**Product:** a floor-standing, camera-guided glue dispensing robot with two loading stations, in its own cabinet.

**Who needs it, and why**
- Small electronics and hardware assemblers who glue loose parts by hand.
- One operator reloads one station while the other is being glued.
- Dealers install and service it with hand tools.

**Work**
- Finds loose parts, 1 to 3 mm thick, and puts glue within 0.2 mm of the intended spot.
- Two glues, each reaching at least 320 x 280 mm at both stations.
- Each station carries 200 N, with its loading surface 750 to 950 mm above the floor.
- The outlets pass over fixtures 60 mm high and come within 6 mm of the station's surface. They never hit that surface, even after a fault.
- 800 mm/s across and in depth, 250 mm/s vertically, with a 3 kg payload.
- Two shifts a day.

**Glue**
- Standard 10 cc syringes, 19 mm barrel, Luer lock; up to 4 bar, heated to 50 °C.
- Room for two larger barrels later, up to 40 mm across and 0.5 kg each.

**Site**
- At most 1600 mm wide, 1550 mm deep and 2150 mm high, moving parts included and doors shut.
- At most 700 kg.
- 220 V single phase from a 16 A socket, rated 1800 W; air at 5 to 7 bar.
- Indoors, 15 to 35 °C.

**Safety**
- Electrical equipment to EN 60204-1. No live part within a finger's reach behind anything that opens without a tool.
- One stop button takes power off all motion and releases the glue pressure.

**Business**
- 200 machines a year.
- Dealers buy at no more than €24,000, so factory cost must stay under €15,000.

## Design

**Two glues over two stations**

I put the stations side by side as two plates, 400 x 310 mm each. The glue valves sit 35 mm apart, so with 800 mm of cross travel each valve loses 30 mm at the far plate's outer edge. That leaves 370 x 310 mm per plate that both valves reach. The depth travel is 320 mm.

I want full speed within 80 mm, which is 0.8² / (2 x 0.08) = 4 m/s². I estimate 25 kg moving across: saddle 7, ram 9, head 5, payload 3 and later barrels 1. Screw and rotor act like another 26 kg, so X needs 51 x 4 = 204 N.

**Why a ram through the wall**

A bridge over the bed needs a rail on each side, running front to back beside the operator's hands, and two drives or a cross shaft to keep it square. Putting each plate on its own slide takes about 310 + 280 = 590 mm of depth. That fits, but it needs four motors where three will do. Both add parts and cost, so I take neither.

So one ram comes through a slot in a wall, and rides on a saddle behind it. The X rails and screw stay behind the wall, away from glue and fingers. The price is a tail that stands 250 mm out of the back at the end of its stroke, and an overhang.

The ram is a milled 6061 channel, 124 wide and 50 high, with two size 15 rails underneath. Fully out, head, payload and barrels have their common centre about 520 mm in front of the front blocks. With 9 kg there and the section weakened by the nut's slot (I about 300,000 mm⁴), the sag is 88 x 520³ / (3 x 69,000 x 300,000) = 0.2 mm. The gap to the part is 2 to 4 mm, so height matters little. The tilt also moves the tips about 0.09 mm in depth. It repeats, so calibration can map it. The front blocks carry about 0.3 kN each, against a rating of 11.4 kN. On X, the rear rail is pulled upwards by about 0.3 kN; its blocks are rated 17.8 kN.

**A bed that stays flat**

A welded steel bed would need stress relief and then metre-long milling. I buy granite instead, lapped, 1000 x 900 x 100 mm, with a riser for the X rails and bonded inserts. It weighs about 267 kg, which the mass limit allows. Four screw jacks level it on the frame. The work plates rest directly on it, so 200 N bends nothing.

**Screws and motors**

All axes use ground ball screws, held by an angular-contact pair at one end. On X and Y a floating bearing carries the other end, so the screw can grow.

- X: 2.39 N m on a 20 mm lead gives 2π x 2.39 x 0.9 / 0.02 = 676 N, against 204.
- Y: 1.27 N m gives 359 N, against about 96 (24 kg at 4 m/s², screw and rotor included).
- Z: 0.32 N m on a 5 mm lead gives 362 N. Even the whole head with payload weighs only 78 N.

At 800 mm/s the long screws turn at 2400 rpm. With a 17 mm root and 906 mm between bearings, the X screw's safe limit is about 3100 rpm. Z needs 3000 rpm, which is its motor's rated speed, so it has no reserve. Shims of 0.3 to 0.7 mm bring each nut into line with its bearings.

**A head low enough for the slot**

The head draws back into the slot, whose upper edge is 1183 mm above the floor. A Z motor in line with the screw would add 135 mm of shaft, case, brake and encoder to a head top at 1130, and would strike that edge. I hang the motor beside the screw and use a belt. The hood then passes 10 mm under the edge.

Two separate Z slides would let both valves work independently, but would add a motor and a guide. Cost decides for one shared slide, so the valves fire one at a time unless parts happen to lie 35 mm apart. Slots in each valve's body level the two tips on a 5 mm gauge.

Empty holders beside the head have 44 mm eyes for the larger barrels.

**Seeing one plate while gluing the other**

A camera on the head would have to leave its work to look. I fix one above each plate, in a canopy. From about 926 mm, a 12 mm lens on a 7.2 x 5.4 mm sensor sees 7.2 x 926 / 12 = 556 by 417 mm, which covers a plate. Five megapixels make that about 0.2 mm a pixel, so finding a part to better than that depends on sub-pixel fitting. A head working near the middle hides the other plate's inner edge, so that picture has to wait.

**Making 200 a year**

That volume doesn't repay dedicated tooling for the large panels. Frame tubes are sawn S235, and skins are 1.5 mm DC01, laser-cut and bent, with louvres punched on a turret. The side guards and the cover of the ram's tail are bent from 1.5 mm 5052, which keeps that cover under 5 kg. Bends sit on straight edges, and flanges do the stiffening. Drive housings and head plates are milled 6061, with internal corners sized for a cutter. Bearing caps and spacers are turned. Rails, screws, servos, valves, optics and all controls but one circuit board are bought.

**Leads and mains**

The ram's and head's cables and air tubes rise through the left deck and pass through two chains, of 63 and 60 mm radius, into the ram. The head's leads end in plugs there, so a dealer can take the head off. Apart from the PC in its case, the cabinet's mains devices lie between the screwed-on back and a welded partition, which separates them from the doors.

**Putting it together**

The frame is welded with its skins and painted. Controls and doors go in, then the granite, X axis, chains and ram. The upper housing is lowered round the granite with 4 mm a side; 15 mm holes for its M8 screws let it shift 3.5 mm. The head comes in through the slot and takes four M5 screws from the front. The housing's two rear covers hang on keyholes, so one person can handle them. The tail's cover goes on after them and comes off first. The side guards are screwed on from outside.

**Check against the brief**

The changes asked for below are not yet in the model that follows. Some of them protect people, and no machine ships until all of them are in.

*Size:* met as drawn; the light curtains have still to be fitted in. It is 1425 mm wide over stop button and louvres, 1450 with the mains cord, 1387 deep over the tail's cover, and about 1952 high, against 1600, 1550 and 2150. *Mass:* about 610 kg by estimate, to be weighed. *Loading height:* met, 856 mm against 750 to 950. *Station load:* met, since the plates lie flat on 100 mm of granite.

*Glue area:* met, 370 x 310 mm against 320 x 280. *Fixture clearance:* met, 70 mm against 60. *Closest approach:* met, 5 mm against 6. *No contact after a fault:* not shown. The lower buffer meets the slide's ball nut with the tips 3 mm up, and I estimate 2.7 mm of squeeze in a full-speed crash. The ram's sag can take 0.2 mm more, which leaves 3 - 2.7 - 0.2 = 0.1 mm before the ram dips under the blow. A stiffer buffer or a solid shoulder on the Z stop must end the squeeze sooner; its size has to be worked out, then tested. A 3 mm part lying there would be struck.

*Speeds and payload:* met by calculation across and in depth, at 2400 of 3000 rpm. Z needs all 3000, so its motor's maker must confirm a higher top speed, or the motor needs a larger pulley. *0.2 mm placement:* not shown. One pixel is already 0.2 mm, and from 15 to 35 °C the X screw grows 800 x 0.0000115 x 20 = 0.18 mm over its travel. An error budget and recalibration during warm-up must be worked out, then tested. *Two shifts:* the rails are lightly loaded; screws, chains and tubes are to be tested.

*Syringes, glue pressure and heat:* the 19 mm barrels fit 19.6 mm bores; 4 bar and 50 °C are to be tested. *Larger barrels:* there is room, but their feed to the valves isn't designed.

*Supply:* to be tested. All motors at rated power would take 1250 / 0.85 = 1470 W, plus about 500 W for the rest, which exceeds 1800 W. The duty above takes (204 + 96) x 0.8 + 78 x 0.25 = 260 W at the slides, so about 260 / (0.9 x 0.85) + 500 = 840 W in all. Torque limits in the drives must keep the total under 1800 W. *Air:* to be tested at 5 bar. *15 to 35 °C:* to be tested, with the cabinet's two fans running.

*Live parts:* met as drawn. The partition's slots are 6 mm wide and stop a 12 mm finger. Its two 60 mm cable holes and the two in the decks behind it would let a hand through, so a rubber membrane closes each of them round its leads. The 12 mm gap between granite and decks can stay: a finger reaches 80 mm through it, and the highest mains terminals lie 733 - 586 = 147 mm below the decks' top. The rest of EN 60204-1 is to be tested. *Stop button:* it cuts the drives' torque and vents the syringes; to be tested.

*Hand tools:* screws and nuts take keys and spanners; a dealer's installation and repairs are to be tried out. *Cost:* not costed; parts and hours must be added up against €15,000 before release. Three motors, one shared slide and sheet work without large dies serve it.

Other weak spots come from my own trade-offs. The front is open, and the head can trap a finger against the slot's edge or the sill. A light curtain before each station must stop the drives whenever a hand and the head are on the same side, and the four buttons on the right console must move outside it; the curtains' distance, how to catch a hand reaching across and how to close the strips between curtains and side guards have to be worked out. Open sides would let an arm in past any curtain, so a fixed sheet guard closes each side above its console. The stop button sits below the right guard, on the cabinet's outside and 60 mm back from its front; on top of the console it would lie behind the guard, beside the moving head. Left bare, the ram's tail would sweep 250 mm behind the machine, and the site would have to fence the rear. A fixed cover encloses it, 10 mm clear of the tail even with the buffer squeezed, and leaves 1550 - 1387 = 163 mm of depth for the curtains. The Z brake acts through the belt; if the belt breaks, the slide falls to its buffer. The brake must hold the Z screw itself; whether it fits under the slot's edge has to be worked out.

design.py (build123d, millimetres) builds the pieces and their assembly, and ends with product, the parts list, where each made piece names the folder of its shop programs. Its other words: bodies: what moves as one, the first standing still; joins: how the copies of a body hold; joints: a tree, each at 0 in the pose drawn; stops: copies that meet at the end of a range; couples: gears, screws, belts and cables; cables: drawn only; order: each copy with the way it comes from, and how far; show: about six seconds of the product at work; slings: cloth or cord fast to two bodies; carries: the load of its use; yearly: how many are made in a year; spec: the ratings, loads, sizes and flows of such a product; drives: what moves each axis; tools: tool points with their payload; unit: two parts of one bought reducer or screw; tolerances: datums, sizes and fits that matter, by piece. Part 1 of 5:

FILE: design.py
"""Twin-station vision dispensing robot: a ram on a saddle carries two glue valves over two plates on a granite bed."""

import itertools
import math
from contextlib import contextmanager
from types import SimpleNamespace as Sizes

from build123d import *


UP, DOWN, LEFT, RIGHT, FRONT, BACK = (0, 0, 1), (0, 0, -1), (-1, 0, 0), (1, 0, 0), (0, -1, 0), (0, 1, 0)
ORIGIN, SIDES, HANDS, CUT = (0, 0, 0), (-1, 1), {"Left": -1, "Right": 1}, Mode.SUBTRACT


def both(half, middle=0):
    return (middle - half, middle + half)


# ---- Threads, by their size: pitch, tap drill, clearance hole, counterbore
PITCH = {3: 0.5, 4: 0.7, 5: 0.8, 6: 1, 8: 1.25, 16: 2}
CORE = {3: 2.5, 4: 3.3, 5: 4.2, 6: 5, 8: 6.8, 16: 14}
CLEAR = {3: 3.4, 4: 4.5, 5: 5.5, 6: 6.6, 8: 9}
SINK = {3: 6.5, 4: 8, 5: 10, 6: 11}
LOOSE = {3: 3.8, 4: 5.5, 5: 7, 8: 15}  # clearance holes in panels that meet a weldment
LEAD_IN = 0.5
DOWEL = Sizes(d=5, length=16, seat=8, room=10)
DIAMOND = Sizes(shank=5.02, head=4.98, points=(2, 3.2))  # shank p6, head f7
CLINCH = {3: Sizes(hole=4.2, d=6.3, high=1.5, shank=0.9), 4: Sizes(hole=5.4, d=7.9, high=2, shank=0.9)}
STUD = Sizes(d=4, length=12)  # self-clinching, with a flush head
SHIM = 0.5  # picked at assembly from 0.3 to 0.7, so that a ball nut stands in line with its bearings
LEDGE = Sizes(wide=4, high=2)  # the master rail of each axis and its two blocks are pushed against such a ledge

# ---- The machine's outside. Datum: the floor under the middle of the cabinet's front
HALF, DEPTH, CORNER = 690, 920, 8
SKIRT_Z, SEAM_Z, BED_Z, WALL_Y = 82, 740, 840, 470
SHEET, BEND, GAP = 1.5, 1.5, 1
FOLD = SHEET + BEND
IN_X, IN_Y = HALF - SHEET, DEPTH - SHEET
RETURN = 20  # the front panel wraps this far round each corner
APRON = Sizes(xs=(-500, -200, 200, 500), zs=(654, 714), hole=25, hole_z=675)
LOUVRE = Sizes(length=84, width=14, high=6, pitch=19, count=24, ys=(168, 380), z=189)
RECESS = Sizes(y=692, z=303, width=270, high=354, deep=105, screws=32, air=(48, 64), air_hole=10)
DOOR = Sizes(opening=605.5, width=602, high=545, deep=20, z=83, gap=1.5, pivot=10.5, pin=5.3, swing=92)
STAY = Sizes(on_door=250, anchor=(250, 36), cord=3, eye=10, thick=3.2, lead=20, bend=8)
PULL = Sizes(x=69, z=417, width=42, high=112, rim=4, deep=19, lip=9)
CATCH = Sizes(x=50, width=46, high=14, screws=(both(15), 36), foot=44)
FAN = Sizes(x=530, z=520, side=120, deep=25, screws=52.5, slot=6, pitch=10)
ISOLATOR = Sizes(y=700, z=560, hole=22.3)
GLAND = Sizes(y=760, z=200, hole=20.5)
PLUG = Sizes(x=600, y=1050, length=45, width=36, high=24)

# ---- Base frame
FRAME_TOP = 730
LEG = Sizes(width=80, high=80, wall=4)
BEAM = Sizes(width=50, high=100, wall=4)
UPRIGHT = Sizes(width=40, high=40, wall=4)
BEARER = Sizes(width=60, high=60, wall=4, x=465, hole=18)
RAIL = Sizes(width=40, high=40, wall=3, x=200)
LEG_X, LEG_YS = IN_X - LEG.width / 2, (SHEET + LEG.width / 2, IN_Y - LEG.width / 2)
SPAN_X, SPAN_Y = 2 * LEG_X - LEG.width, LEG_YS[1] - LEG_YS[0] - LEG.width
BEAM_Z, BEAM_LOW = FRAME_TOP - BEAM.high / 2, FRAME_TOP - BEAM.high
FLOOR = Sizes(thick=2, front=26, z=SKIRT_Z + RAIL.high)
FLOOR_TOP = FLOOR.z + FLOOR.thick
DECK = Sizes(thick=3, inner=512, hole=60, x=570, ys=(190, 803), access=18)
DECK_TOP = FRAME_TOP + DECK.thick
STANCHION = Sizes(thick=5, ys=(527, 885), top=1010, foot=60, washer=4)
DECK_PAD = Sizes(side=44, thick=12, x=IN_X - 38, ys=(STANCHION.ys[0] + STANCHION.foot / 2, STANCHION.ys[1] - STANCHION.foot / 2))
STANCHION_Z = DECK_TOP + DECK_PAD.thick
SIDE_SCREWS = Sizes(ys=(542, 706, 870), zs=(800, 990))
REAR_SCREWS = Sizes(zs=(130, 410, 690), xs=both(200))
PAD = Sizes(ys=(150, 690), d=50, head=14, stem=44, flats=41)
PAD_SEAT = Sizes(thick=16, xs=(-22, 85), half=30, screw=65, z=BEAM_LOW + BEARER.high)
RETAINER = Sizes(thick=4, foot=48, high=98, half=25, bolt=78, slot=18)

# ---- Feet
FOOT = Sizes(x=635, ys=(62, 858), d=100, pad=6, cone=30, stem=125)
FOOT_PLATE = Sizes(thick=12, inner=607, front=280, rear=114, ear=(583, 3, 20))
PIVOT_X = DOOR.gap + DOOR.width - DOOR.pivot

# ---- Housing and canopy
SLOT = Sizes(half=504, low=950, top=1183, sill=20)
STRAP = Sizes(thick=4, xs=(465, 552), x=535, zs=(872, 915), edge=14)
SCREEN = Sizes(width=382, high=333, z=1398.5, set_back=6, deep=50, vesa=50, bezel=19)  # VESA 100
SCREEN_BRACKET = Sizes(thick=2, half=205, foot=32, high=140)
CANOPY = Sizes(front=-195, corner=120, low=1735, crease=1895, bevel=52, lap=30, root_gap=0.25)
CANOPY_ARC = (HALF - CANOPY.corner, CANOPY.front + CANOPY.corner)
GUSSET = Sizes(radius=150, width=28.5, tip=3)
WINDOW = Sizes(x=205, y=185, d=50, screws=55, ear=4)
REAR_FLANGE = 95
REAR_COVER = Sizes(half=622, x=608, upper=(1190, 1894), upper_zs=(1230, 1545, 1860), lower=(742, 885), lower_zs=(770, 860))
KEYHOLE = Sizes(upper=1800, lower=822, eye=11, slot=5.6, lift=10)
COVER_GRIP = Sizes(x=330, z=1420)
TAIL_COVER = Sizes(half=580, deep=272, high=303, z=1037.5, foot=42, zs=(927.5, 1037.5, 1147.5))  # fills the gap between the two rear covers
HATCH = Sizes(width=640, deep=260, lap=28, screws=((-300, 0, 300), both(145)))
CONSOLE = Sizes(x=595, y=210, width=80, length=285, window=(56, 250), screws=(both(33), both(135)), lip=26)
BUTTON = Sizes(ys=(112, 177, 242, 307), hole=22.3, stop=(60, 778))  # the stop button is on the right wall's outside
SIDE_GUARD = Sizes(ys=(CORNER, 527), z=1287.5, high=949, lip=25, lip_high=880, edges=((40, 240, 440), both(461.5)), rear=(515, both(150)))
CONTACTS = Sizes(button=(30, 40, 52), stop=(30, 38, 47), isolator=(46, 52, 66))
KNOB = Sizes(ys=(122, 246), hole=22.3, ports=((9, -6), (-9, -6), (0, 10)), low=54)
GAUGE = Sizes(ys=(172, 296), hole=40.5, d=40, bezel=48, high=6, floor=4, dial=1, deep=28, low=42)
POST = Sizes(width=30, high=30, wall=2, x=IN_X - 15, ys=(WALL_Y + SHEET + 15, IN_Y - 15), top=CANOPY.low + SHEET)
CANTILEVER = Sizes(width=30, high=60, wall=3, x=460, front=-185)
CAMERA_BEAM = Sizes(width=30, high=30, wall=3)
CAMERA = Sizes(side=29, length=42, z=1782, lens=38, screws=(both(10), (26, 37)), plate=3, slots=26, beam_z=1781.5)

# ---- Granite, from the middle of its top front edge
BED = Sizes(half=500, deep=900, thick=100, edge=2)
RISER = Sizes(y=670, half=100, high=60, trough=45, floor=7, rebate=50)
INSERT_LENGTH, INSERT_THREAD = 20, 16
PLATE = Sizes(x=212, y=170, width=400, deep=310, thick=16, corner=10)
STOP_BAR = Sizes(x=200, length=300, side=16, screws=both(120), sink=9)
STOP_Y = PLATE.y + (PLATE.deep + STOP_BAR.side) / 2
GUARD = Sizes(front=494, top=108, low=10, lip=14, xs=(-440, 0, 440), z=28)

# ---- Profile rails and their blocks, as in the catalogue
X_RAIL = Sizes(size=20, high=17.5, waist=14.6, length=980, pitch=60, count=17, screw=5, hole=6, head=9.5, sink=8.5, top=30, gap=4.6, width=44, over=77.5, steel=50.5, holes=(18, 16), deep=6, apart=70, blocks=40, rating=17.8)
Y_RAIL = Sizes(size=15, high=15, waist=11, length=520, pitch=60, count=9, screw=4, hole=4.5, head=7.5, sink=5.3, top=28, gap=4.3, width=34, over=61.4, steel=39.4, holes=(13, 13), deep=5, apart=42, blocks=58, rating=11.4)
Z_RAIL = Sizes(size=12, high=8, waist=10, length=165, pitch=25, count=7, screw=3, hole=3.5, head=6, sink=4.5, top=13, gap=3, width=27, over=34.7, steel=21.7, holes=(7.5, 10), deep=3.5, apart=24, blocks=22, rating=2.84)

# ---- Servo motors and screw drives; a drive's zero is its screw's shoulder, with the thread along +z
X_MOTOR = Sizes(side=80, flange=10, spigot=70, circle=90, screw=5, bolt=20, shaft=19, out=35, length=90, brake=0, encoder=22, torque=2.39)
Y_MOTOR = Sizes(side=60, flange=8, spigot=50, circle=70, screw=4, bolt=16, shaft=14, out=30, length=76, brake=0, encoder=22, torque=1.27)
Z_MOTOR = Sizes(side=40, flange=7, spigot=30, circle=46, screw=4, bolt=12, shaft=8, out=25, length=58, brake=30, encoder=22, torque=0.32)
X_DRIVE = Sizes(d=20, lead=20, thread=906, collar=20, bearing=(15, 32, 9), tail=(15, 32, 9), end=(12, 20), nut=(39, 47), flange=(62, 46), circle=50, angle=30, screw=5, lock=25, cap=(54, 44, 4, 60), buffer=(34, 20),
                motor=X_MOTOR, coupling=(40, 4, 4), height=48, half=41, bolt=6, bolts=(31, (-38, 9)), toe=16, wall=12, tail_foot=(-20, 30), tail_bolts=(-12, 20), tail_grip=5.5)
Y_DRIVE = Sizes(d=15, lead=20, thread=404, collar=16, bearing=(12, 28, 8), tail=(10, 26, 8), end=(10, 15), nut=(34, 45), flange=(55, 36), circle=45, angle=30, screw=5, lock=22, cap=(46, 38, 3, 60), buffer=(30, 10),
                motor=Y_MOTOR, coupling=(32, 3, 3), height=38, half=31, bolt=5, bolts=(23, (-53, -36)), toe=1, wall=10, tail_foot=None, tail_bolts=(4,), tail_grip=30)
Z_DRIVE = Sizes(d=12, lead=5, thread=135, collar=14, bearing=(10, 26, 8), tail=None, end=(8, 20), nut=(24, 40), flange=(40, 30), circle=32, angle=45, screw=4, lock=18, cap=(42, 34, 3, 45), buffer=(24, 10), motor=Z_MOTOR)
SUPPORT = Sizes(lip=4, proud=1, spigot=1.3, cap=5, spacer=6, lock=8, floor=12, sink=6.5, tail=(-4, 12), dowels=10, nut_flange=10)
CIRCLIP = {10: (9.6, 14), 15: (14.3, 19.5)}  # groove and outside
PULLEY = Sizes(teeth=24, pitch=3, d=22.16, groove=1.28, rim=26, flange=1.2, hub=16, hub_length=7.5, length=20.2, centres=51, belt=9)  # HTD 3M
TRAVEL = Sizes(x=(-400, 400), y=(-300, 20), z=(-65, 5), needle=1)
# Each axis has a limit switch 1 past both ends of its travel. The buffers meet 5 past it on X and Y and 2 on Z, and can then be squeezed by 11, 5 and 3.
SENSOR = Sizes(side=12, nose=8, tail=20, screw=11, grip=4, off=24, setting=3, xs=(-431, -393, 405), ys=(46, 85, 400), zs=(28, 124))

# ---- Saddle, from the middle of its underside
SADDLE = Sizes(half=85, deep=95, thick=20, sink=9, bolts=(both(75), both(30)), dowels=both(75), nut_x=-13, nut=(both(9), both(25)), shelf=(-72, -40, 0))
SEAT = Sizes(deep=90, thick=25, sink=15, block_sink=13, window=(55, 25), post=-47, post_screws=8)
NUT_HOUSING = Sizes(half=33, below=34, above=35 - SHIM, length=34)
NUT_POST = Sizes(half=28, below=24, above=23, stem=15, high=80 - SHIM, length=32)

# ---- Ram, from the middle of its lower front edge
RAM = Sizes(y=540, half=62, length=600, high=50, floor=14, wall=7, front=12.9, corner=9, slot=(17, 32, 414), rails=272, shoulder=429, bolts=(both(56), (9, 42)), dowels=(both(24), 7))
RAM_COVER = Sizes(low=10, top=97, corner=6, length=610, ys=(30, 215, 570), z=21, window=(275, 68, 72, 15), tube=(-46, 365), port=(60, 75), port_hole=12.2)
# Socket boxes on the ram's floor; the head's leads are plugged into them from above, and the chain cables enter by glands
JUNCTION_BOX = Sizes(x=42, y=212, length=130, plug=8, sockets=(both(5), (-55, -38, -21, -4, 13, 30)), glands=(both(5), 50))
MOTOR_BOX = Sizes(x=-42, y=182, length=84, plug=15, sockets=(0, (-30, -8)), glands=(0, (14, 30)))
SOCKET_BOX = Sizes(half=11, high=22, top=36, ear=14)

# ---- Cable chains
CHAIN = Sizes(half=25, high=12, plate=2, bar=1.5, pitch=25, end=30, screws=both(12))
X_CHAIN = Sizes(radius=63, lower=300, upper=260, bend=250, y=803)
Y_CHAIN = Sizes(radius=60, lower=188, upper=133, bend=1038, x=-93)
TRAY = Sizes(thick=2, xs=(-70, 495), ys=(773, 856), lip=18, screws=((150, 450), 840))
SHELF = Sizes(thick=3, xs=(-122, 30), deep=(70, 120), step=-62, drop=12, high=18)
CHAIN_ANGLE = Sizes(thick=3, ys=(316, 397), screws=(328, 368), reach=58, top=35, low=10)

# ---- Head, from the Z screw's axis at the head's underside
HEAD = Sizes(y=446, z=961, half=48, side=8, front=-26, rear=82, high=149, top=169, screws=44, sink=4.5, zs=(14, 135), top_z=163, dowels=(both(40), 155), port=(50, 22, 12))
NOSE = Sizes(thick=12, half=50, wide=63, shoulders=(40, 139), slots=(both(30), 114, 20, 44), tee=(both(14), 154), sink=2)
Z_BASE = Sizes(thick=10, high=189, rails=106, window=(12, 23, 129))
Z_STOP = Sizes(half=15, thick=10, top=11, screws=both(8))
SLIDE = Sizes(thick=10, half=45, high=177, sink=3, blocks=139, nut=118)
Z_BRACKET = Sizes(half=25, rear=18, front=24, tongue=9, thick=24, screws=(6, 18))
MOTOR_PLATE = Sizes(thick=5, half=47, deep=22, screws=(both(41), both(11)), slot=8.5, window=(34, 25))
HOOD = Sizes(front=-67, top=212, face=91, cheek=118, ys=(-6, 64), z=128)
SHIELD = Sizes(low=48, y=HEAD.front - Z_BASE.thick / 2, zs=(58, 107))  # hood and shields are three pieces
HOLDER = Sizes(half=32, front=-121, rib=5.5, root=6.5, relief=14, nose=-154, zs=(25, 78), window=(21, -94, -72), screws=(both(27), (34, 69)), bore=19.6)
VALVE = Sizes(x=17.5, y=-140, tip=-35, side=24, fluid=16, barrel=15.96, feed=32, setting=3, zs=(28, 61, 121, 135), screws=(8, (70, 86)), ports=(99.5, 111), piston=(16, 103, 107))
SYRINGE = Sizes(d=19, wall=1.5, z=57, length=119, flange=24, top=126, nipple=135)  # the trade's 10 cc barrel, with an ISO 80369-7 Luer lock
HEATER = Sizes(xs=(-12, 22), ys=(-13, 11), high=20, z=40, x=15, rod=-3.5, probe=5.5, cartridge=5.96)
ELBOW = Sizes(high=10, reach=15)
SOLENOID = Sizes(y=18, z=75, length=60, high=40, thick=15, screws=both(12))
ROD = Sizes(d=8, length=195, x=77, ys=(-63, -33), z=42, thread=10, tie_z=163, boss=9)
BRACE = Sizes(y=-6, wide=10)  # the tie's arm to the head
TUBE_TIE = Sizes(z=204, off=7.5, tube=4, width=2.5, thick=1, head=(3.6, 5, 4.7))  # keeps a syringe's air tube under the slot's upper edge
BARREL_HOLDER = Sizes(x=122, upper=(30, 44, 5), lower=(14, 14, 8), screws=(-16, -2), root=6)

# ---- Controls; places on the electrical plate count from its middle: x, z, width, height, depth
PANEL = Sizes(width=940, high=460, thick=6, z=380, foot=60, screws=(both(455), both(210)))
PANEL_Y = 660  # it faces the screwed-on cabinet back
PARTITION = Sizes(y=PANEL_Y - PANEL.thick - UPRIGHT.high, gap=3, bushes=(both(535), 380), vents=both(620), vent_z=580, lower_vents=both(525), lower_z=230, vent=90)
DUCT = Sizes(z=-20, length=860, width=60, deep=80, wall=2, pitch=20, slot=9, screws=(-350, 10, 350))
DIN = Sizes(z=-145, xs=(-400, 200), screws=(-330, -150, 180), high=7.5)  # EN 60715, 35 x 7.5
CONTROLS = {
    "X servo drive": (-90, 120, 70, 160, 170), "Y servo drive": (-10, 120, 50, 160, 150), "Z servo drive": (60, 120, 50, 160, 130),
    "Motion controller": (320, 110, 160, 120, 50), "Power supply": (-300, 110, 215, 115, 30), "Mains filter": (300, -145, 58, 85, 45),
}
SWITCHGEAR = {
    "Circuit breaker": ((-360,), 36, 82, 72), "Terminal strip": ((-245,), 150, 50, 56), "Fuse block": ((-135,), 64, 60, 60), "Contactor": ((-72,), 45, 78, 86),
    "Safety relay": ((-15,), 45, 100, 114), "Temperature controller": ((40, 80), 22.5, 96, 85), "Solid state relay": ((120, 160), 22.5, 80, 100),
}
EAR = Sizes(length=14, thick=2)
DRIVE_SOCKETS = {"motor": (-14, -58), "encoder": (17, 55), "mains": (-6, -32), "pulses": (12, 15), "torque off": (7, 3), "brake": (2, 27)}
EARTH = Sizes(xs=(-120, -150, -180, -210, -240), z=-205, housing=(-30, -68), ram=(-42, 317), floor=((-540, 110), (540, 110), (520, 630)), wall=(640, 1000), door=70, lug=0.8, washer=0.5)
BOARD = Sizes(x=160, z=90, width=110, high=80, thick=1.6, screws=(both(50), both(35)), hole=3.2, lift=10)
BOARD_PLUGS = {"supply": (-36, -28), "left valve": (-9, -28), "right valve": (6, -28), "brake": (21, -28), "lamps": (36, -28), "inputs": (14, 32)}
PC = Sizes(x=240, y=290, width=330, deep=400, high=180, screws=(both(177), both(150)))
AIR_UNIT = Sizes(z=367, y=700, out=37, half=20, dial=(36, 27))
G_QUARTER, G_EIGHTH = Sizes(d=13.157, pitch=1.337), Sizes(d=9.728, pitch=0.907)  # ISO 228 pipe threads
MANIFOLD = Sizes(x=-470, y=500, ports=(0, -20, -40, -60), screws=(16, -76), high=36)
VENT_VALVE = Sizes(xs=(-420, -380), y=300, length=56, width=18, high=30, screws=both(35), ports=(-18, -2), top=40)

# ---- Where the sub-assemblies stand
SADDLE_Z = BED_Z + RISER.high + X_RAIL.top
RAM_Z = SADDLE_Z + SADDLE.thick + SEAT.thick + Y_RAIL.top
X_AXIS_Z, X_SHOULDER = BED_Z + RISER.floor + X_DRIVE.height, 444
AT_BED, AT_SADDLE, AT_RAM, AT_HEAD = Pos(0, 0, BED_Z), Pos(0, RISER.y, SADDLE_Z), Pos(0, RAM.y, RAM_Z), Pos(0, HEAD.y, HEAD.z)
SLIDE_Y = HEAD.front - Z_BASE.thick - Z_RAIL.top


# ======== Features that many pieces share

def grid(*axes):
    """Every point that the given x, y and z values make."""
    return list(itertools.product(*(a if isinstance(a, (tuple, list)) else (a,) for a in axes)))


def row(count, pitch, middle=0):
    return [middle + (k - (count - 1) / 2) * pitch for k in range(count)]


def bolt_circle(d, z, angle=45):
    return grid(both(d / 2 * math.cos(math.radians(angle))), both(d / 2 * math.sin(math.radians(angle))), z)


def at(point, way=UP, across=None):
    """A place whose z points along way."""
    return Location(Plane(origin=point, x_dir=across or (BACK if way[0] else RIGHT), z_dir=way))


def prism(sketch, span, plane=Plane.XY, mode=Mode.ADD):
    """A sketch drawn out between two levels of the plane's axis."""
    axis = Vector(*(abs(v) for v in plane.z_dir))
    extrude(Pos(axis * min(span)) * (plane * sketch), amount=max(span) - min(span), dir=axis, mode=mode)


def block(xs, ys, zs, mode=Mode.ADD, radius=0):
    with BuildSketch() as plan:
        patch(xs, ys, radius=radius)
    prism(plan.sketch, zs, mode=mode)


def patch(xs, ys, mode=Mode.ADD, radius=0):
    with Locations((sum(xs) / 2, sum(ys) / 2)):
        if radius:
            RectangleRounded(abs(xs[1] - xs[0]), abs(ys[1] - ys[0]), radius, mode=mode)
        else:
            Rectangle(abs(xs[1] - xs[0]), abs(ys[1] - ys[0]), mode=mode)


def pegs(points, way, d, length, mode=Mode.ADD):
    with Locations(*(at(p, way) for p in points)):
        Cylinder(d / 2, length, align=(Align.CENTER, Align.CENTER, Align.MIN), mode=mode)


def holes(points, way, d, depth):
    """Holes into a face that looks along way."""
    pegs(points, tuple(-v for v in way), d, depth, CUT)


def tapped(points, way, size, depth):
    """Blind threads; the tap drill goes three pitches deeper."""
    holes(points, way, size, depth)
    holes(points, way, CORE[size], depth + 3 * PITCH[size])


def sunk(points, way, size, through, depth):
    holes(points, way, CLEAR[size], through)
    holes(points, way, SINK[size], depth)


def seats(points, way, d, depth):
    """Bores with a lead-in."""
    holes(points, way, d, depth)
    with Locations(*(at(p, way) for p in points)):
        Cone(d / 2, d / 2 + LEAD_IN, LEAD_IN, align=(Align.CENTER, Align.CENTER, Align.MAX), mode=CUT)


def turned(*profile, mode=Mode.ADD):
    """A profile of (radius, z) revolved about z."""
    with BuildSketch(Plane.XZ) as half:
        Polygon(*profile, align=None)
    revolve(half.sketch, Axis.Z, mode=mode)


def hexagon(flats, zs, mode=Mode.ADD):
    with BuildSketch() as plan:
        RegularPolygon(flats / 2, 6, major_radius=False)
    prism(plan.sketch, zs, mode=mode)


def slots(points, length, width, span, plane=Plane.XY, turn=0):
    with BuildSketch() as plan:
        with Locations(*points):
            SlotOverall(length, width, rotation=turn)
    prism(plan.sketch, span, plane, CUT)


def corners(sketch, *points):
    return [sketch.vertices().sort_by_distance((*p, 0))[0] for p in points]


def folded(*points, thick=SHEET, radius=BEND):
    """The section of a bent sheet from the corners of its middle line."""
    with BuildSketch() as section:
        with BuildLine():
            FilletPolyline(*points, radius=radius + thick / 2)
        trace(line_width=thick)
    return section.sketch


def flange(start, end, out, up, length, angle=90, thick=SHEET, radius=BEND, spread=((0, 0), (0, 0))):
    """A bend and its leg on the edge start-end of a sheet's outer face. spread widens the leg's root and tip at each end."""
    start, end, out, up = (Vector(v) for v in (start, end, out, up))
    along, turn = (end - start).normalized(), math.radians(angle)
    centre, normal = start + up * (radius + thick), up * math.cos(turn) - out * math.sin(turn)
    heading = out * math.cos(turn) + up * math.sin(turn)
    edge = Face(Wire.make_polygon([start, end, end + up * thick, start + up * thick]))
    revolve(edge, Axis(centre, out.cross(up)), angle)
    a = centre - normal * (radius + thick)
    b = a + (end - start)
    leg = [a - along * spread[0][0], b + along * spread[1][0], b + heading * length + along * spread[1][1], a + heading * length - along * spread[0][1]]
    extrude(Face(Wire.make_polygon(leg)), amount=thick, dir=normal)


def pan(xs, ys, depths, way=1):
    """A tray whose outer face lies on z = 0, with closed corners; depths of the flanges at -x, +x, -y and +y."""
    (x0, x1), (y0, y1) = (xs[0] + FOLD, xs[1] - FOLD), (ys[0] + FOLD, ys[1] - FOLD)
    block((x0, x1), (y0, y1), (0, way * SHEET))
    edges = [((x0, y0), (x0, y1), LEFT), ((x1, y0), (x1, y1), RIGHT), ((x0, y0), (x1, y0), FRONT), ((x0, y1), (x1, y1), BACK)]
    for (a, b, out), depth in zip(edges, depths):
        flange(a, b, out, (0, 0, way), depth - FOLD, spread=((BEND - 0.3,) * 2,) * 2)


def tube(size, length):
    """Hollow section along x, about its middle."""
    with BuildSketch() as section:
        RectangleRounded(size.width, size.high, 2 * size.wall)
        RectangleRounded(size.width - 2 * size.wall, size.high - 2 * size.wall, size.wall, mode=CUT)
    prism(section.sketch, both(length / 2), Plane.YZ)


def plain_tube(size, length):
    with BuildPart() as piece:
        tube(size, length)
    return piece.part


def ring(inside, outside, high):
    with BuildPart() as piece:
        turned((inside / 2, 0), (outside / 2, 0), (outside / 2, high), (inside / 2, high))
    return piece.part


# ======== Base frame

def make_front_leg():
    return plain_tube(LEG, FRAME_TOP - SKIRT_Z)


def make_rear_leg():
    with BuildPart() as leg:
        tube(LEG, FRAME_TOP - SKIRT_Z)
        holes(grid([z - (FRAME_TOP + SKIRT_Z) / 2 for z in REAR_SCREWS.zs], 0, LEG.high / 2), UP, 4, LEG.wall)
    return leg.part


def make_front_beam():
    with BuildPart() as beam:
        tube(BEAM, SPAN_X)
        holes(grid(APRON.xs, -BEAM.width / 2, [z - BEAM_Z for z in APRON.zs]), FRONT, 4, BEAM.wall)
        holes(grid(0, -BEAM.width / 2, APRON.hole_z - BEAM_Z), FRONT, APRON.hole, BEAM.width)
        for x, y in ((PIVOT_X, DOOR.pivot), STAY.anchor):
            holes(grid(both(x), y - SHEET - BEAM.width / 2, -BEAM.high / 2), DOWN, 4, BEAM.wall + 1)
    return beam.part


def make_rear_beam():
    with BuildPart() as beam:
        tube(BEAM, SPAN_X)
        holes(grid(REAR_SCREWS.xs, BEAM.width / 2, REAR_SCREWS.zs[-1] - BEAM_Z), BACK, 4, BEAM.wall)
    return beam.part


def make_side_beam():
    return plain_tube(BEARER, SPAN_Y)


def make_bearer():
    with BuildPart() as bearer:
        tube(BEARER, DEPTH - 2 * (SHEET + BEAM.width))
        holes(grid([y - DEPTH / 2 for y in PAD.ys], 0, BEARER.high / 2), UP, BEARER.hole, BEARER.wall)
    return bearer.part


def make_long_rail():
    return plain_tube(RAIL, SPAN_X)


def make_cross_rail():
    return plain_tube(RAIL, SPAN_Y)


def make_upright():
    with BuildPart() as upright:
        tube(UPRIGHT, BEAM_LOW - FLOOR_TOP)
        holes(grid([PANEL.z + z - (BEAM_LOW + FLOOR_TOP) / 2 for z in PANEL.screws[1]], 0, UPRIGHT.high / 2), UP, 4, UPRIGHT.wall)
    return upright.part


def make_front_foot_plate():
    """About the foot's thread; the ear carries the door's lower pivot."""
    x, y = FOOT.x, FOOT.ys[0]
    with BuildPart() as plate:
        with BuildSketch() as plan:
            patch((FOOT_PLATE.inner - x, HALF - x), (-y, FOOT_PLATE.front - y))
            fillet(corners(plan, (HALF - x, -y)), CORNER)
            patch((FOOT_PLATE.ear[0] - x, 0), (FOOT_PLATE.ear[1] - y, FOOT_PLATE.ear[2] - y), radius=6)
        extrude(amount=FOOT_PLATE.thick / 2, both=True)
        holes(grid(0, 0, FOOT_PLATE.thick / 2), UP, 16, FOOT_PLATE.thick)
        holes(grid(PIVOT_X - x, DOOR.pivot - y, FOOT_PLATE.thick / 2), UP, 4, FOOT_PLATE.thick)
    return plate.part


def make_rear_foot_plate():
    x, y = FOOT.x, FOOT.ys[1]
    with BuildPart() as plate:
        with BuildSketch() as plan:
            patch((FOOT_PLATE.inner - x, HALF - x), (DEPTH - FOOT_PLATE.rear - y, DEPTH - y), radius=2)
        extrude(amount=FOOT_PLATE.thick / 2, both=True)
        holes(grid(0, 0, FOOT_PLATE.thick / 2), UP, 16, FOOT_PLATE.thick)
    return plate.part


PC_SCREWS = [(PC.x + x, PC.y + y) for x, y in grid(*PC.screws)]
CATCH_SCREWS = [(side * CATCH.x + x, y) for side in SIDES for x, y in grid(*CATCH.screws)]
MANIFOLD_SCREWS = [(MANIFOLD.x, MANIFOLD.y + y) for y in MANIFOLD.screws]
VENT_SCREWS = grid(VENT_VALVE.xs, [VENT_VALVE.y + y for y in VENT_VALVE.screws])
FLOOR_NUTS = PC_SCREWS + CATCH_SCREWS + MANIFOLD_SCREWS + VENT_SCREWS + list(EARTH.floor)


def make_floor():
    with BuildPart() as floor:
        with BuildSketch():
            patch(both(IN_X - GAP), (FLOOR.front, IN_Y - GAP))
            with Locations(*grid(both(LEG_X), LEG_YS)):
                Rectangle(LEG.width + 2 * GAP, LEG.width + 2 * GAP, mode=CUT)
        extrude(amount=FLOOR.thick)
        holes([(x, y, FLOOR.thick) for x, y in FLOOR_NUTS], UP, CLINCH[4].hole, FLOOR.thick)
    return floor.part


def make_deck():
    """About the line of its cable holes; it caps the legs."""
    with BuildPart() as deck:
        block((DECK.inner - DECK.x, IN_X - DECK.x), (SHEET, IN_Y), both(DECK.thick / 2), radius=CORNER)
        holes(grid(0, DECK.ys, DECK.thick / 2), UP, DECK.hole, DECK.thick)
        holes(grid(BEARER.x + PAD_SEAT.screw - DECK.x, PAD.ys, DECK.thick / 2), UP, DECK.access, DECK.thick)
    return deck.part


def make_deck_pad():
    with BuildPart() as pad:
        block(both(DECK_PAD.side / 2), both(DECK_PAD.side / 2), (0, DECK_PAD.thick), radius=4)
        holes([ORIGIN], DOWN, 8, DECK_PAD.thick)
    return pad.part


def make_stanchion():
    """Its outer face is x = 0. The wide holes in its two feet let the housing stand 3.5 off the frame either way."""
    t, half = STANCHION.thick, (STANCHION.ys[1] - STANCHION.ys[0]) / 2
    middle = STANCHION.ys[0] + half
    with BuildPart() as plate:
        block((-t, 0), both(half), (2 * t, STANCHION.top - STANCHION_Z))
        with BuildSketch(Plane.YZ) as relief:
            patch(both(half - STANCHION.foot), (0, 5 * t), radius=t)
        extrude(relief.sketch, amount=-t, mode=CUT)
        for y in (-half, half - STANCHION.foot):
            flange((0, y, 2 * t), (0, y + STANCHION.foot, 2 * t), DOWN, LEFT, STANCHION.foot - 2 * t, thick=t, radius=t)
        holes(grid(0, [y - middle for y in SIDE_SCREWS.ys], [z - STANCHION_Z for z in SIDE_SCREWS.zs]), RIGHT, 5, t)
        holes(grid(DECK_PAD.x - IN_X, [y - middle for y in DECK_PAD.ys], 0), DOWN, LOOSE[8], t)
    return plate.part


def make_pad_seat():
    with BuildPart() as seat:
        block(PAD_SEAT.xs, both(PAD_SEAT.half), (0, PAD_SEAT.thick), radius=4)
        holes(grid(0, 0, PAD_SEAT.thick), UP, 16, PAD_SEAT.thick)
        holes(grid(PAD_SEAT.screw, 0, PAD_SEAT.thick), UP, 8, PAD_SEAT.thick)
    return seat.part


def make_levelling_pad():
    """An M16 jack whose top, at z = 0, carries the granite."""
    r, neck, end = PAD.d / 2, -PAD.head, -PAD.head - PAD.stem
    with BuildPart() as pad:
        turned((0, end), (6.5, end), (8, end + 1.5), (8, neck - 4), (6.5, neck - 4), (6.5, neck), (r - 1, neck), (r, neck + 1), (r, 0), (0, 0))
        for side in SIDES:
            block((side * PAD.flats / 2, side * r), both(r), (neck, 0), CUT)
    return pad.part


def make_retainer():
    t = RETAINER.thick
    with BuildPart() as angle:
        prism(folded((RETAINER.foot, t / 2), (t / 2, t / 2), (t / 2, RETAINER.high), thick=t, radius=t), both(RETAINER.half), Plane.XZ)
        holes(grid(BEARER.x + PAD_SEAT.screw - BED.half, 0, t), UP, CLEAR[8] + 1, t)
        slots([(0, RETAINER.bolt)], RETAINER.slot, CLEAR[8], (0, t), Plane.YZ, 90)
    return angle.part


# ======== Cabinet

def make_front_panel():
    flat, top = HALF - CORNER, SEAM_Z - GAP
    with BuildPart() as panel:
        with BuildSketch(Plane.XZ):
            patch(both(flat), (SKIRT_Z, top))
            patch(both(DOOR.opening), (SKIRT_Z, BEAM_LOW), CUT)
        extrude(amount=-SHEET)
        for side in SIDES:
            flange((side * flat, 0, SKIRT_Z), (side * flat, 0, top), (side, 0, 0), BACK, RETURN - CORNER, radius=CORNER - SHEET)
        holes(grid(APRON.xs, 0, APRON.zs), FRONT, LOOSE[4], SHEET)
        holes(grid(0, 0, APRON.hole_z), FRONT, APRON.hole + 1, SHEET)
    return panel.part


def louvre_places(side):
    return grid([side * y for y in LOUVRE.ys], [LOUVRE.z + k * LOUVRE.pitch for k in range(LOUVRE.count)])


def louvred_panel(side):
    """Drawn flat, outside up; each hood opens downward."""
    long, wide, high = LOUVRE.length / 2, LOUVRE.width / 2, LOUVRE.high
    with BuildPart(mode=Mode.PRIVATE) as hood:
        with BuildSketch(Plane.YZ):
            Polygon((-wide, 0), (wide, 0), (-wide, high), align=None)
        extrude(amount=long, both=True)
        with BuildSketch(Plane.XZ):
            Polygon((-long, 0), (long, 0), (long - high, high), (high - long, high), align=None)
        extrude(amount=wide, both=True, mode=Mode.INTERSECT)
    block((side * RETURN, side * DEPTH), (SKIRT_Z, SEAM_Z - GAP), (0, SHEET))
    with Locations(*((x, y, SHEET) for x, y in louvre_places(side))):
        add(hood.part)
    with Locations(*louvre_places(side)):
        add(hood.part, mode=CUT)


def make_left_panel():
    with BuildPart() as panel:
        louvred_panel(-1)
        block(both(RECESS.width / 2, -RECESS.y), both(RECESS.high / 2, RECESS.z), (0, SHEET), CUT)
    return panel.part


def make_right_panel():
    with BuildPart() as panel:
        louvred_panel(1)
        for fitting in (ISOLATOR, GLAND):
            holes(grid(fitting.y, fitting.z, SHEET), UP, fitting.hole, SHEET)
    return panel.part


def make_recess():
    """A pan about the middle of its back; its x runs toward the machine's front."""
    with BuildPart() as recess:
        pan(both(RECESS.width / 2 + SHEET), both(RECESS.high / 2 + SHEET), [RECESS.deep] * 4)
        holes(grid(both(RECESS.screws, RECESS.y - AIR_UNIT.y), AIR_UNIT.z - RECESS.z + 30, SHEET), UP, CLINCH[4].hole, SHEET)
        holes(grid(-RECESS.air[0], RECESS.air[1], SHEET), UP, RECESS.air_hole, SHEET)
    return recess.part


def door(side):
    """About the foot of its pivot line, drawn lying on its face."""
    inner = side * (DOOR.width - DOOR.pivot)
    with BuildPart() as leaf:
        pan(sorted((-side * DOOR.pivot, inner)), (0, DOOR.high), [DOOR.deep] * 4)
        holes(grid(0, 0, DOOR.pivot), FRONT, DOOR.pin, DOOR.high)
        holes(grid(side * EARTH.door, 0, DOOR.pivot), FRONT, STUD.d, SHEET)
        holes(grid(side * STAY.on_door, DOOR.high, DOOR.pivot), BACK, STUD.d, SHEET)
        block(both(PULL.width / 2 - PULL.rim, side * (PIVOT_X - PULL.x)), both(PULL.high / 2 - PULL.rim, PULL.z - DOOR.z), (0, SHEET), CUT, 1)
    return leaf.part


def make_left_door():
    return door(-1)


def make_right_door():
    return door(1)


CABINET_SCREWS = grid(both(LEG_X), REAR_SCREWS.zs) + grid(REAR_SCREWS.xs, REAR_SCREWS.zs[-1])
FAN_SCREWS = [p for side in SIDES for p in grid(both(FAN.screws, side * FAN.x), both(FAN.screws, FAN.z))]


def make_cabinet_back():
    with BuildPart() as cover:
        with BuildSketch(Plane.XZ):
            patch(both(IN_X - GAP), (SKIRT_Z + GAP, SEAM_Z - GAP), radius=2)
            for x, z in grid(both(FAN.x), row(11, FAN.pitch)):
                with Locations((x, FAN.z + z)):
                    SlotOverall(2 * math.sqrt((FAN.side / 2 - 4) ** 2 - z ** 2), FAN.slot, mode=CUT)
        extrude(amount=SHEET)
        holes([(x, 0, z) for x, z in CABINET_SCREWS], BACK, LOOSE[4], SHEET)
        holes([(x, 0, z) for x, z in FAN_SCREWS], BACK, CLEAR[4], SHEET)
    return cover.part


def make_partition():
    """Shuts the mains compartment off from the doors. Its back is y = 0."""
    s, gap = PARTITION, PARTITION.gap
    with BuildPart() as wall:
        with BuildSketch(Plane.XZ):
            patch(both(IN_X - gap), (FLOOR_TOP, FRAME_TOP - GAP))
            patch((-HALF, RECESS.deep - IN_X + gap), (0, RECESS.z + RECESS.high / 2 + SHEET + gap), CUT)
            for side in SIDES:
                patch(both(BEARER.width / 2 + gap, side * BEARER.x), (BEAM_LOW - gap, BEAM_LOW + BEARER.high + gap), CUT, CORNER)
                patch((side * (IN_X - BEARER.width - gap), side * HALF), (FRAME_TOP - BEARER.high - gap, FRAME_TOP), CUT)
            with Locations(*grid(s.vents, row(13, FAN.pitch, s.vent_z)), *grid(s.lower_vents, row(17, FAN.pitch, s.lower_z))):
                SlotOverall(s.vent, FAN.slot, mode=CUT)
            with Locations(*grid(*s.bushes)):
                Circle(DECK.hole / 2, mode=CUT)
        extrude(amount=SHEET)
    return wall.part


def ears(name):
    x, z, _, high, _ = CONTROLS[name]
    return grid(x, both((high + EAR.length) / 2, z))


def make_electrical_plate():
    """It stands on two feet while its screws go in."""
    threads = [p for name in CONTROLS for p in ears(name)] + grid(DUCT.screws, DUCT.z) + grid(DIN.screws, DIN.z) + grid(EARTH.xs, EARTH.z)
    with BuildPart() as plate:
        block(both(PANEL.width / 2), both(PANEL.high / 2), (-PANEL.thick, 0), radius=4)
        for x in both(RAIL.x):
            block(both(PANEL.foot / 2, x), (FLOOR_TOP - PANEL.z, 0), (-PANEL.thick, 0), radius=4)
        holes(grid(*PANEL.screws, 0), UP, LOOSE[4], PANEL.thick)
        holes([(x, z, 0) for x, z in threads], UP, 4, PANEL.thick)
        holes([(BOARD.x + x, BOARD.z + z, 0) for x, z in grid(*BOARD.screws)], UP, 3, PANEL.thick)
    return plate.part


def make_driver_board():
    with BuildPart() as board:
        block(both(BOARD.width / 2), both(BOARD.high / 2), (0, BOARD.thick))
        holes(grid(*BOARD.screws, BOARD.thick), UP, BOARD.hole, BOARD.thick)
    return board.part


# ======== Housing and canopy

def make_post():
    return plain_tube(POST, POST.top - DECK_TOP)


def make_cross_tube():
    return plain_tube(POST, 2 * POST.x - POST.width)


def make_side_tie():
    return plain_tube(POST, POST.ys[1] - POST.ys[0] - POST.width)


def make_cantilever():
    with BuildPart() as beam:
        tube(CANTILEVER, IN_Y - CANTILEVER.front)
        holes(grid(WINDOW.y - (IN_Y + CANTILEVER.front) / 2, 0, -CANTILEVER.high / 2), DOWN, 3, CANTILEVER.wall)
    return beam.part


def make_camera_beam():
    with BuildPart() as beam:
        tube(CAMERA_BEAM, 2 * CANTILEVER.x - CANTILEVER.width)
        holes(grid(both(CAMERA.slots, -WINDOW.x) + both(CAMERA.slots, WINDOW.x), -CAMERA_BEAM.width / 2, 0), FRONT, 3, CAMERA_BEAM.wall)
    return beam.part


REAR_NUT_ZS = (*REAR_COVER.lower_zs, *REAR_COVER.upper_zs, KEYHOLE.lower, KEYHOLE.upper, *TAIL_COVER.zs)
SIDE_GUARD_SCREWS = grid(*SIDE_GUARD.edges) + grid(*SIDE_GUARD.rear)  # as (y, z) from the guard's middle height


def side_wall(side):
    """Console side, tower side and canopy side in one sheet; z counts from the bed's top, x from its outer face."""
    low, eave, top, front = SEAM_Z + GAP / 2 - BED_Z, CANOPY.low - BED_Z, CANOPY.crease - BED_Z, CANOPY_ARC[1] + CANOPY.lap
    rear, inward = DEPTH - FOLD, (-side, 0, 0)
    with BuildPart() as wall:
        with BuildSketch(Plane.YZ) as outline:
            Polygon((CORNER, low), (rear, low), (rear, top), (front, top), (front, eave), (WALL_Y, eave), (WALL_Y, -SHEET), (CORNER, -SHEET), align=None)
            fillet(corners(outline, (WALL_Y, eave)), GUSSET.radius)
        extrude(amount=-side * SHEET)
        flange((0, CORNER, low), (0, CORNER, -SHEET), FRONT, inward, HALF - SLOT.half - CORNER, radius=CORNER - SHEET)
        flange((0, rear, low), (0, rear, top), BACK, inward, REAR_FLANGE - FOLD)
        holes(grid(0, SIDE_SCREWS.ys, [z - BED_Z for z in SIDE_SCREWS.zs]), (side, 0, 0), LOOSE[5], SHEET)
        holes([(0, y, SIDE_GUARD.z + z - BED_Z) for y, z in SIDE_GUARD_SCREWS], (side, 0, 0), CLINCH[4].hole, SHEET)
        holes(grid(side * (REAR_COVER.x - HALF), DEPTH, [z - BED_Z for z in REAR_NUT_ZS]), BACK, CLINCH[4].hole, SHEET)
        if side > 0:
            holes(grid(EARTH.wall[0] - HALF, DEPTH, EARTH.wall[1] - BED_Z), BACK, STUD.d, SHEET)
            holes(grid(0, BUTTON.stop[0], BUTTON.stop[1] - BED_Z), RIGHT, BUTTON.hole, SHEET)
    return wall.part


def make_left_wall():
    return side_wall(-1)


def make_right_wall():
    return side_wall(1)


def make_side_guard():
    """Closes the side above a console. Its inner face is x = 0; the front edge is folded in for stiffness. The left one is the same guard turned over."""
    s, t = SIDE_GUARD, SHEET / 2
    with BuildPart() as guard:
        prism(folded((-s.lip, s.ys[0] + t), (t, s.ys[0] + t), (t, s.ys[1])), both(s.lip_high / 2))
        block((0, SHEET), (s.ys[0] + FOLD, s.ys[1]), both(s.high / 2))
        holes([(SHEET, y, z) for y, z in SIDE_GUARD_SCREWS], RIGHT, LOOSE[4], SHEET)
    return guard.part


def make_front_wall():
    with BuildPart() as wall:
        with BuildSketch(Plane.XZ) as outline:
            patch(both(IN_X), (-SHEET, POST.top - BED_Z))
            patch(both(SLOT.half), (-2 * CORNER, SLOT.top - BED_Z), CUT, CORNER)
            patch(both(SCREEN.width / 2), both(SCREEN.high / 2, SCREEN.z - BED_Z), CUT, 2)
        extrude(amount=-SHEET)
        holes(grid(both(STRAP.x), 0, [z - BED_Z for z in STRAP.zs]), FRONT, LOOSE[4], SHEET)
    return wall.part


def make_sill():
    """A channel, stiff enough to lean on."""
    low, top = GAP + SHEET / 2, SLOT.low - BED_Z - SHEET / 2
    with BuildPart() as sill:
        prism(folded((SLOT.sill, low), (SHEET / 2, low), (SHEET / 2, top), (SLOT.sill, top)), both(SLOT.half - GAP), Plane.YZ)
    return sill.part


def make_sill_strap():
    half = (STRAP.zs[1] - STRAP.zs[0]) / 2
    with BuildPart() as strap:
        block([x - STRAP.x for x in STRAP.xs], both(half + STRAP.edge), (0, STRAP.thick), radius=3)
        holes(grid(0, both(half), STRAP.thick), UP, 4, STRAP.thick)
    return strap.part


def console(side):
    """About the middle of its inset plate, top at z = 0."""
    inner, outer = side * (SLOT.half + FOLD - CONSOLE.x), side * (HALF - CONSOLE.x)
    with BuildPart() as top:
        with BuildSketch() as plan:
            patch((inner, outer), (-CONSOLE.y, WALL_Y - CONSOLE.y))
            fillet(corners(plan, (outer, -CONSOLE.y)), CORNER)
            RectangleRounded(*CONSOLE.window, 4, mode=CUT)
        extrude(amount=-SHEET)
        flange((inner, -CONSOLE.y, 0), (inner, WALL_Y - CONSOLE.y, 0), (-side, 0, 0), DOWN, CONSOLE.lip - FOLD)
        block((inner + side * BEND, inner - side * FOLD), (-CONSOLE.y, SHEET + GAP / 2 - CONSOLE.y), (-CONSOLE.lip, 0), CUT)
        holes(grid(*CONSOLE.screws, 0), UP, CLINCH[3].hole, SHEET)
    return top.part


def make_left_console():
    return console(-1)


def make_right_console():
    return console(1)


def console_plate(*kinds):
    with BuildPart() as plate:
        block(both(CONSOLE.width / 2), both(CONSOLE.length / 2), (0, SHEET), radius=3)
        holes(grid(*CONSOLE.screws, SHEET), UP, LOOSE[3], SHEET)
        for fittings in kinds:
            holes(grid(0, [y - CONSOLE.y for y in fittings.ys], SHEET), UP, fittings.hole, SHEET)
    return plate.part


def make_button_plate():
    return console_plate(BUTTON)


def make_regulator_tray():
    return console_plate(KNOB, GAUGE)


def make_gusset_strip():
    """About the centre of its arc; its ends touch the wall and the ceiling."""
    start = math.degrees(math.acos(GUSSET.radius / (GUSSET.radius + SHEET)))
    with BuildPart() as strip:
        with BuildSketch(Plane.XY.rotated((start, 0, 0))):
            patch(both(GUSSET.width / 2), (GUSSET.radius, GUSSET.radius + SHEET))
        revolve(axis=Axis.X, revolution_arc=90 - 2 * start)
    return strip.part


def make_gusset_cheek():
    tip = math.sqrt((GUSSET.radius + SHEET) ** 2 - (GUSSET.radius - GUSSET.tip) ** 2)
    with BuildPart() as cheek:
        with BuildSketch(Plane.YZ):
            patch((tip, GUSSET.radius), (tip, GUSSET.radius))
            Circle(GUSSET.radius + SHEET, mode=CUT)
        extrude(amount=SHEET / 2, both=True)
    return cheek.part


def make_fascia():
    x, y, end = HALF - SHEET / 2, CANOPY.front + SHEET / 2, CANOPY_ARC[1] + CANOPY.lap
    with BuildPart() as fascia:
        prism(folded((-x, end), (-x, y), (x, y), (x, end), radius=CANOPY.corner - SHEET), (0, CANOPY.crease - CANOPY.low))
    return fascia.part


LAMP_STUDS = both(WINDOW.screws, -WINDOW.x) + both(WINDOW.screws, WINDOW.x)


def make_ceiling():
    with BuildPart() as ceiling:
        with BuildSketch() as plan:
            patch(both(IN_X - 0.3), (CANOPY.front + SHEET + 0.3, WALL_Y - 3))
            fillet(plan.vertices().group_by(Axis.Y)[0], CANOPY.corner - SHEET - 0.3)
        extrude(amount=SHEET)
        holes(grid(both(WINDOW.x), WINDOW.y, 0), DOWN, WINDOW.d, SHEET)
        holes(grid(both(CANTILEVER.x), WINDOW.y, 0), DOWN, LOOSE[3], SHEET)
        holes(grid(LAMP_STUDS, WINDOW.y, 0), DOWN, STUD.d, SHEET)
    return ceiling.part


BEVEL_BACK = FOLD * math.tan(math.radians(22.5))  # from the bevel's sharp edge to where its bend begins
BEVEL_LIFT = SHEET * math.sin(math.radians(45))  # the bevel stands on its inner edge
ROOF_Z = CANOPY.crease + CANOPY.bevel + BEVEL_LIFT


def make_roof():
    """Top at z = 0, with three bevels; those at the sides are mitred to the roof's back."""
    inset = CANOPY.bevel + BEVEL_BACK
    x, front, rear, (arc_x, arc_y) = HALF - inset, CANOPY.front + inset, DEPTH - CANOPY.bevel - BEVEL_LIFT, CANOPY_ARC
    leg, mitre = CANOPY.bevel * math.sqrt(2) - BEVEL_BACK, ((0, 0), (0, CANOPY.bevel - BEVEL_LIFT))
    with BuildPart() as roof:
        with BuildSketch():
            patch(both(x), (arc_y, rear))
            patch(both(arc_x), (front, rear))
            with Locations(*grid(both(arc_x), arc_y)):
                Circle(CANOPY.corner - inset - 0.4)
            patch(both(HATCH.width / 2), both(HATCH.deep / 2, WINDOW.y), CUT, CORNER)
        extrude(amount=-SHEET)
        flange((-arc_x, front), (arc_x, front), FRONT, DOWN, leg, 45)
        for side in SIDES:
            flange((side * x, arc_y), (side * x, rear), (side, 0, 0), DOWN, leg, 45, spread=mitre)
        holes([(u, WINDOW.y + v, 0) for u, v in grid(*HATCH.screws)], UP, CLINCH[4].hole, SHEET)
    return roof.part


def make_roof_back():
    """The rear bevel, lying flat with its lower outer edge on the x axis."""
    low, slope = HALF - BEVEL_LIFT, CANOPY.bevel * math.sqrt(2)
    with BuildPart() as back:
        with BuildSketch():
            Polygon((-low, 0), (low, 0), (low - CANOPY.bevel, slope), (CANOPY.bevel - low, slope), align=None)
        extrude(amount=-SHEET)
    return back.part


def make_roof_corner():
    """A quarter cone about the fascia's corner axis, a weld's root gap above its edge, z = 0."""
    r, rise, lift, gap = CANOPY.corner, CANOPY.bevel, BEVEL_LIFT, CANOPY.root_gap
    with BuildPart() as corner:
        with BuildSketch(Plane.XZ.rotated((0, 0, -45))):
            Polygon((r - lift - gap, gap), (r, gap), (r, lift), (r - rise, rise + lift), (r - rise - lift, rise + lift), (r - rise - lift, rise), align=None)
        revolve(axis=Axis.Z, revolution_arc=90)
    return corner.part


def make_hatch():
    with BuildPart() as hatch:
        block(both(HATCH.width / 2 + HATCH.lap), both(HATCH.deep / 2 + HATCH.lap), (0, SHEET), radius=CORNER)
        holes(grid(*HATCH.screws, SHEET), UP, LOOSE[4], SHEET)
    return hatch.part


def rear_cover(span, screws, pins, grips=()):
    """It hangs by two keyholes, and stays there when its screws are out."""
    eye = pins - span[0] - KEYHOLE.lift
    with BuildPart() as cover:
        with BuildSketch(Plane.XZ):
            patch(both(REAR_COVER.half), (0, span[1] - span[0]), radius=4)
            for x in both(REAR_COVER.x):
                patch(both(KEYHOLE.slot / 2, x), (eye, eye + KEYHOLE.lift + KEYHOLE.slot / 2), CUT, 2)
            for x in grips:
                patch(both(PULL.high / 2 - PULL.rim, x), both(PULL.width / 2 - PULL.rim, COVER_GRIP.z - span[0]), CUT, 1)
        extrude(amount=-SHEET)
        holes(grid(both(REAR_COVER.x), 0, eye), FRONT, KEYHOLE.eye, SHEET)
        holes(grid(both(REAR_COVER.x), 0, [z - span[0] for z in screws]), FRONT, LOOSE[4], SHEET)
    return cover.part


def make_upper_rear_cover():
    return rear_cover(REAR_COVER.upper, REAR_COVER.upper_zs, KEYHOLE.upper, both(COVER_GRIP.x))


def make_lower_rear_cover():
    return rear_cover(REAR_COVER.lower, REAR_COVER.lower_zs, KEYHOLE.lower)


def make_tail_cover():
    """Folded round the sweep of the ram's tail; it is open toward the machine, at y = 0."""
    back, top = TAIL_COVER.deep - SHEET / 2, (TAIL_COVER.high - SHEET) / 2
    with BuildPart() as cover:
        prism(folded((0, -top), (back, -top), (back, top), (0, top)), both(TAIL_COVER.half), Plane.YZ)
    return cover.part


def make_tail_cover_end():
    """Its face x = 0 is welded to the cover's end, and its foot is screwed to the housing. The left one is the same end turned over."""
    s, t = TAIL_COVER, SHEET / 2
    with BuildPart() as end:
        prism(folded((s.foot, t), (t, t), (t, s.deep)), both(s.high / 2))
        holes(grid(REAR_COVER.x - s.half, SHEET, [z - s.z for z in s.zs]), BACK, LOOSE[4], SHEET)
    return end.part


def make_monitor_bracket():
    """A hat section whose feet lie on y = 0, against the back of the wall."""
    s, t = SCREEN_BRACKET, SCREEN_BRACKET.thick
    web = SCREEN.set_back + SCREEN.deep - SHEET + t / 2
    with BuildPart() as bracket:
        prism(folded((-s.half - s.foot, t / 2), (-s.half, t / 2), (-s.half, web), (s.half, web), (s.half, t / 2), (s.half + s.foot, t / 2), thick=t, radius=t), both(s.high / 2))
        holes(grid(both(SCREEN.vesa), web + t / 2, both(SCREEN.vesa)), BACK, CLEAR[4], t)
    return bracket.part


def make_camera_plate():
    """Its y counts up from the camera's lens face; the slots set the working distance."""
    with BuildPart() as plate:
        block(both(CAMERA.slots + 10), (-20, CAMERA.length + 2), (0, CAMERA.plate), radius=3)
        holes(grid(*CAMERA.screws, CAMERA.plate), UP, CLEAR[3], CAMERA.plate)
        slots(grid(both(CAMERA.slots), CAMERA.beam_z - CAMERA.z), 12, CLEAR[3], (0, CAMERA.plate), turn=90)
    return plate.part


# ======== On the granite

def make_work_plate():
    with BuildPart() as plate:
        block(both(PLATE.width / 2), both(PLATE.deep / 2), (0, PLATE.thick), radius=PLATE.corner)
    return plate.part

def make_stop_bar():
    with BuildPart() as bar:
        block(both(STOP_BAR.length / 2), both(STOP_BAR.side / 2), (0, STOP_BAR.side))
        sunk(grid(STOP_BAR.screws, 0, STOP_BAR.side), UP, 5, STOP_BAR.side, STOP_BAR.sink)
    return bar.part


def make_rail_guard():
    """Screwed to the riser's front face, which is y = 0."""
    front, top = GUARD.front - (RISER.y - RISER.half), GUARD.top - SHEET / 2
    with BuildPart() as guard:
        prism(folded((-SHEET / 2, GUARD.low), (-SHEET / 2, top), (front + SHEET / 2, top), (front + SHEET / 2, top - GUARD.lip)), both(BED.half - 2), Plane.YZ)
        holes(grid(GUARD.xs, 0, GUARD.z), BACK, LOOSE[5], SHEET)
    return guard.part


X_CHAIN_FOOT = [(X_CHAIN.bend - X_CHAIN.lower + CHAIN.end / 2, X_CHAIN.y + y) for y in CHAIN.screws]


def make_chain_tray():
    """About the X chain's middle line."""
    t, (front, rear) = TRAY.thick, (y - X_CHAIN.y for y in TRAY.ys)
    with BuildPart() as tray:
        prism(folded((front, t / 2), (rear - t / 2, t / 2), (rear - t / 2, TRAY.lip), thick=t, radius=t), TRAY.xs, Plane.YZ)
        holes([(x, y - X_CHAIN.y, t) for x, y in grid(*TRAY.screws) + X_CHAIN_FOOT], UP, LOOSE[5] - 0.5, t)
    return tray.part


# ======== Screw drives

def journal(drive):
    return 2 * drive.bearing[2] + SUPPORT.spacer + SUPPORT.lock + 1


def motor_face(drive):
    return -journal(drive) - drive.end[1] - drive.coupling[1] - drive.motor.out


def bearing_seat(drive, through):
    """The seat of the fixed pair, its shoulder and the cap's threads, in a face that looks along +z."""
    _, outside, width = drive.bearing
    seats(grid(0, 0, SUPPORT.proud), UP, outside, 2 * width + SUPPORT.proud)
    holes(grid(0, 0, SUPPORT.proud), UP, outside - 5, through)
    tapped(bolt_circle(drive.cap[1], SUPPORT.proud, drive.cap[3]), UP, drive.cap[2], 2 * drive.cap[2] + 1)


def drive_housing(drive):
    """Bearing wall, open coupling bay and motor wall on one foot; y is up."""
    motor, face, wall = drive.motor, motor_face(drive), -2 * drive.bearing[2] - SUPPORT.lip
    base, floor = -drive.height, SUPPORT.floor - drive.height
    with BuildPart() as housing:
        block(both(drive.half), (base, floor), (face, drive.toe))
        block(both(drive.half), (base, drive.cap[0] / 2), (wall, SUPPORT.proud))
        block(both(drive.half), (base, motor.side / 2), (face, face + drive.wall))
        bearing_seat(drive, SUPPORT.proud - wall)
        seats(grid(0, 0, face), DOWN, motor.spigot, drive.wall)
        holes(bolt_circle(motor.circle, face), DOWN, motor.screw, drive.wall)
        sunk(grid(both(drive.bolts[0]), floor, drive.bolts[1]), BACK, drive.bolt, SUPPORT.floor, SUPPORT.sink)
        seats(grid(both(SUPPORT.dowels), base, -SUPPORT.dowels), FRONT, DOWEL.d, DOWEL.room)
    return housing.part
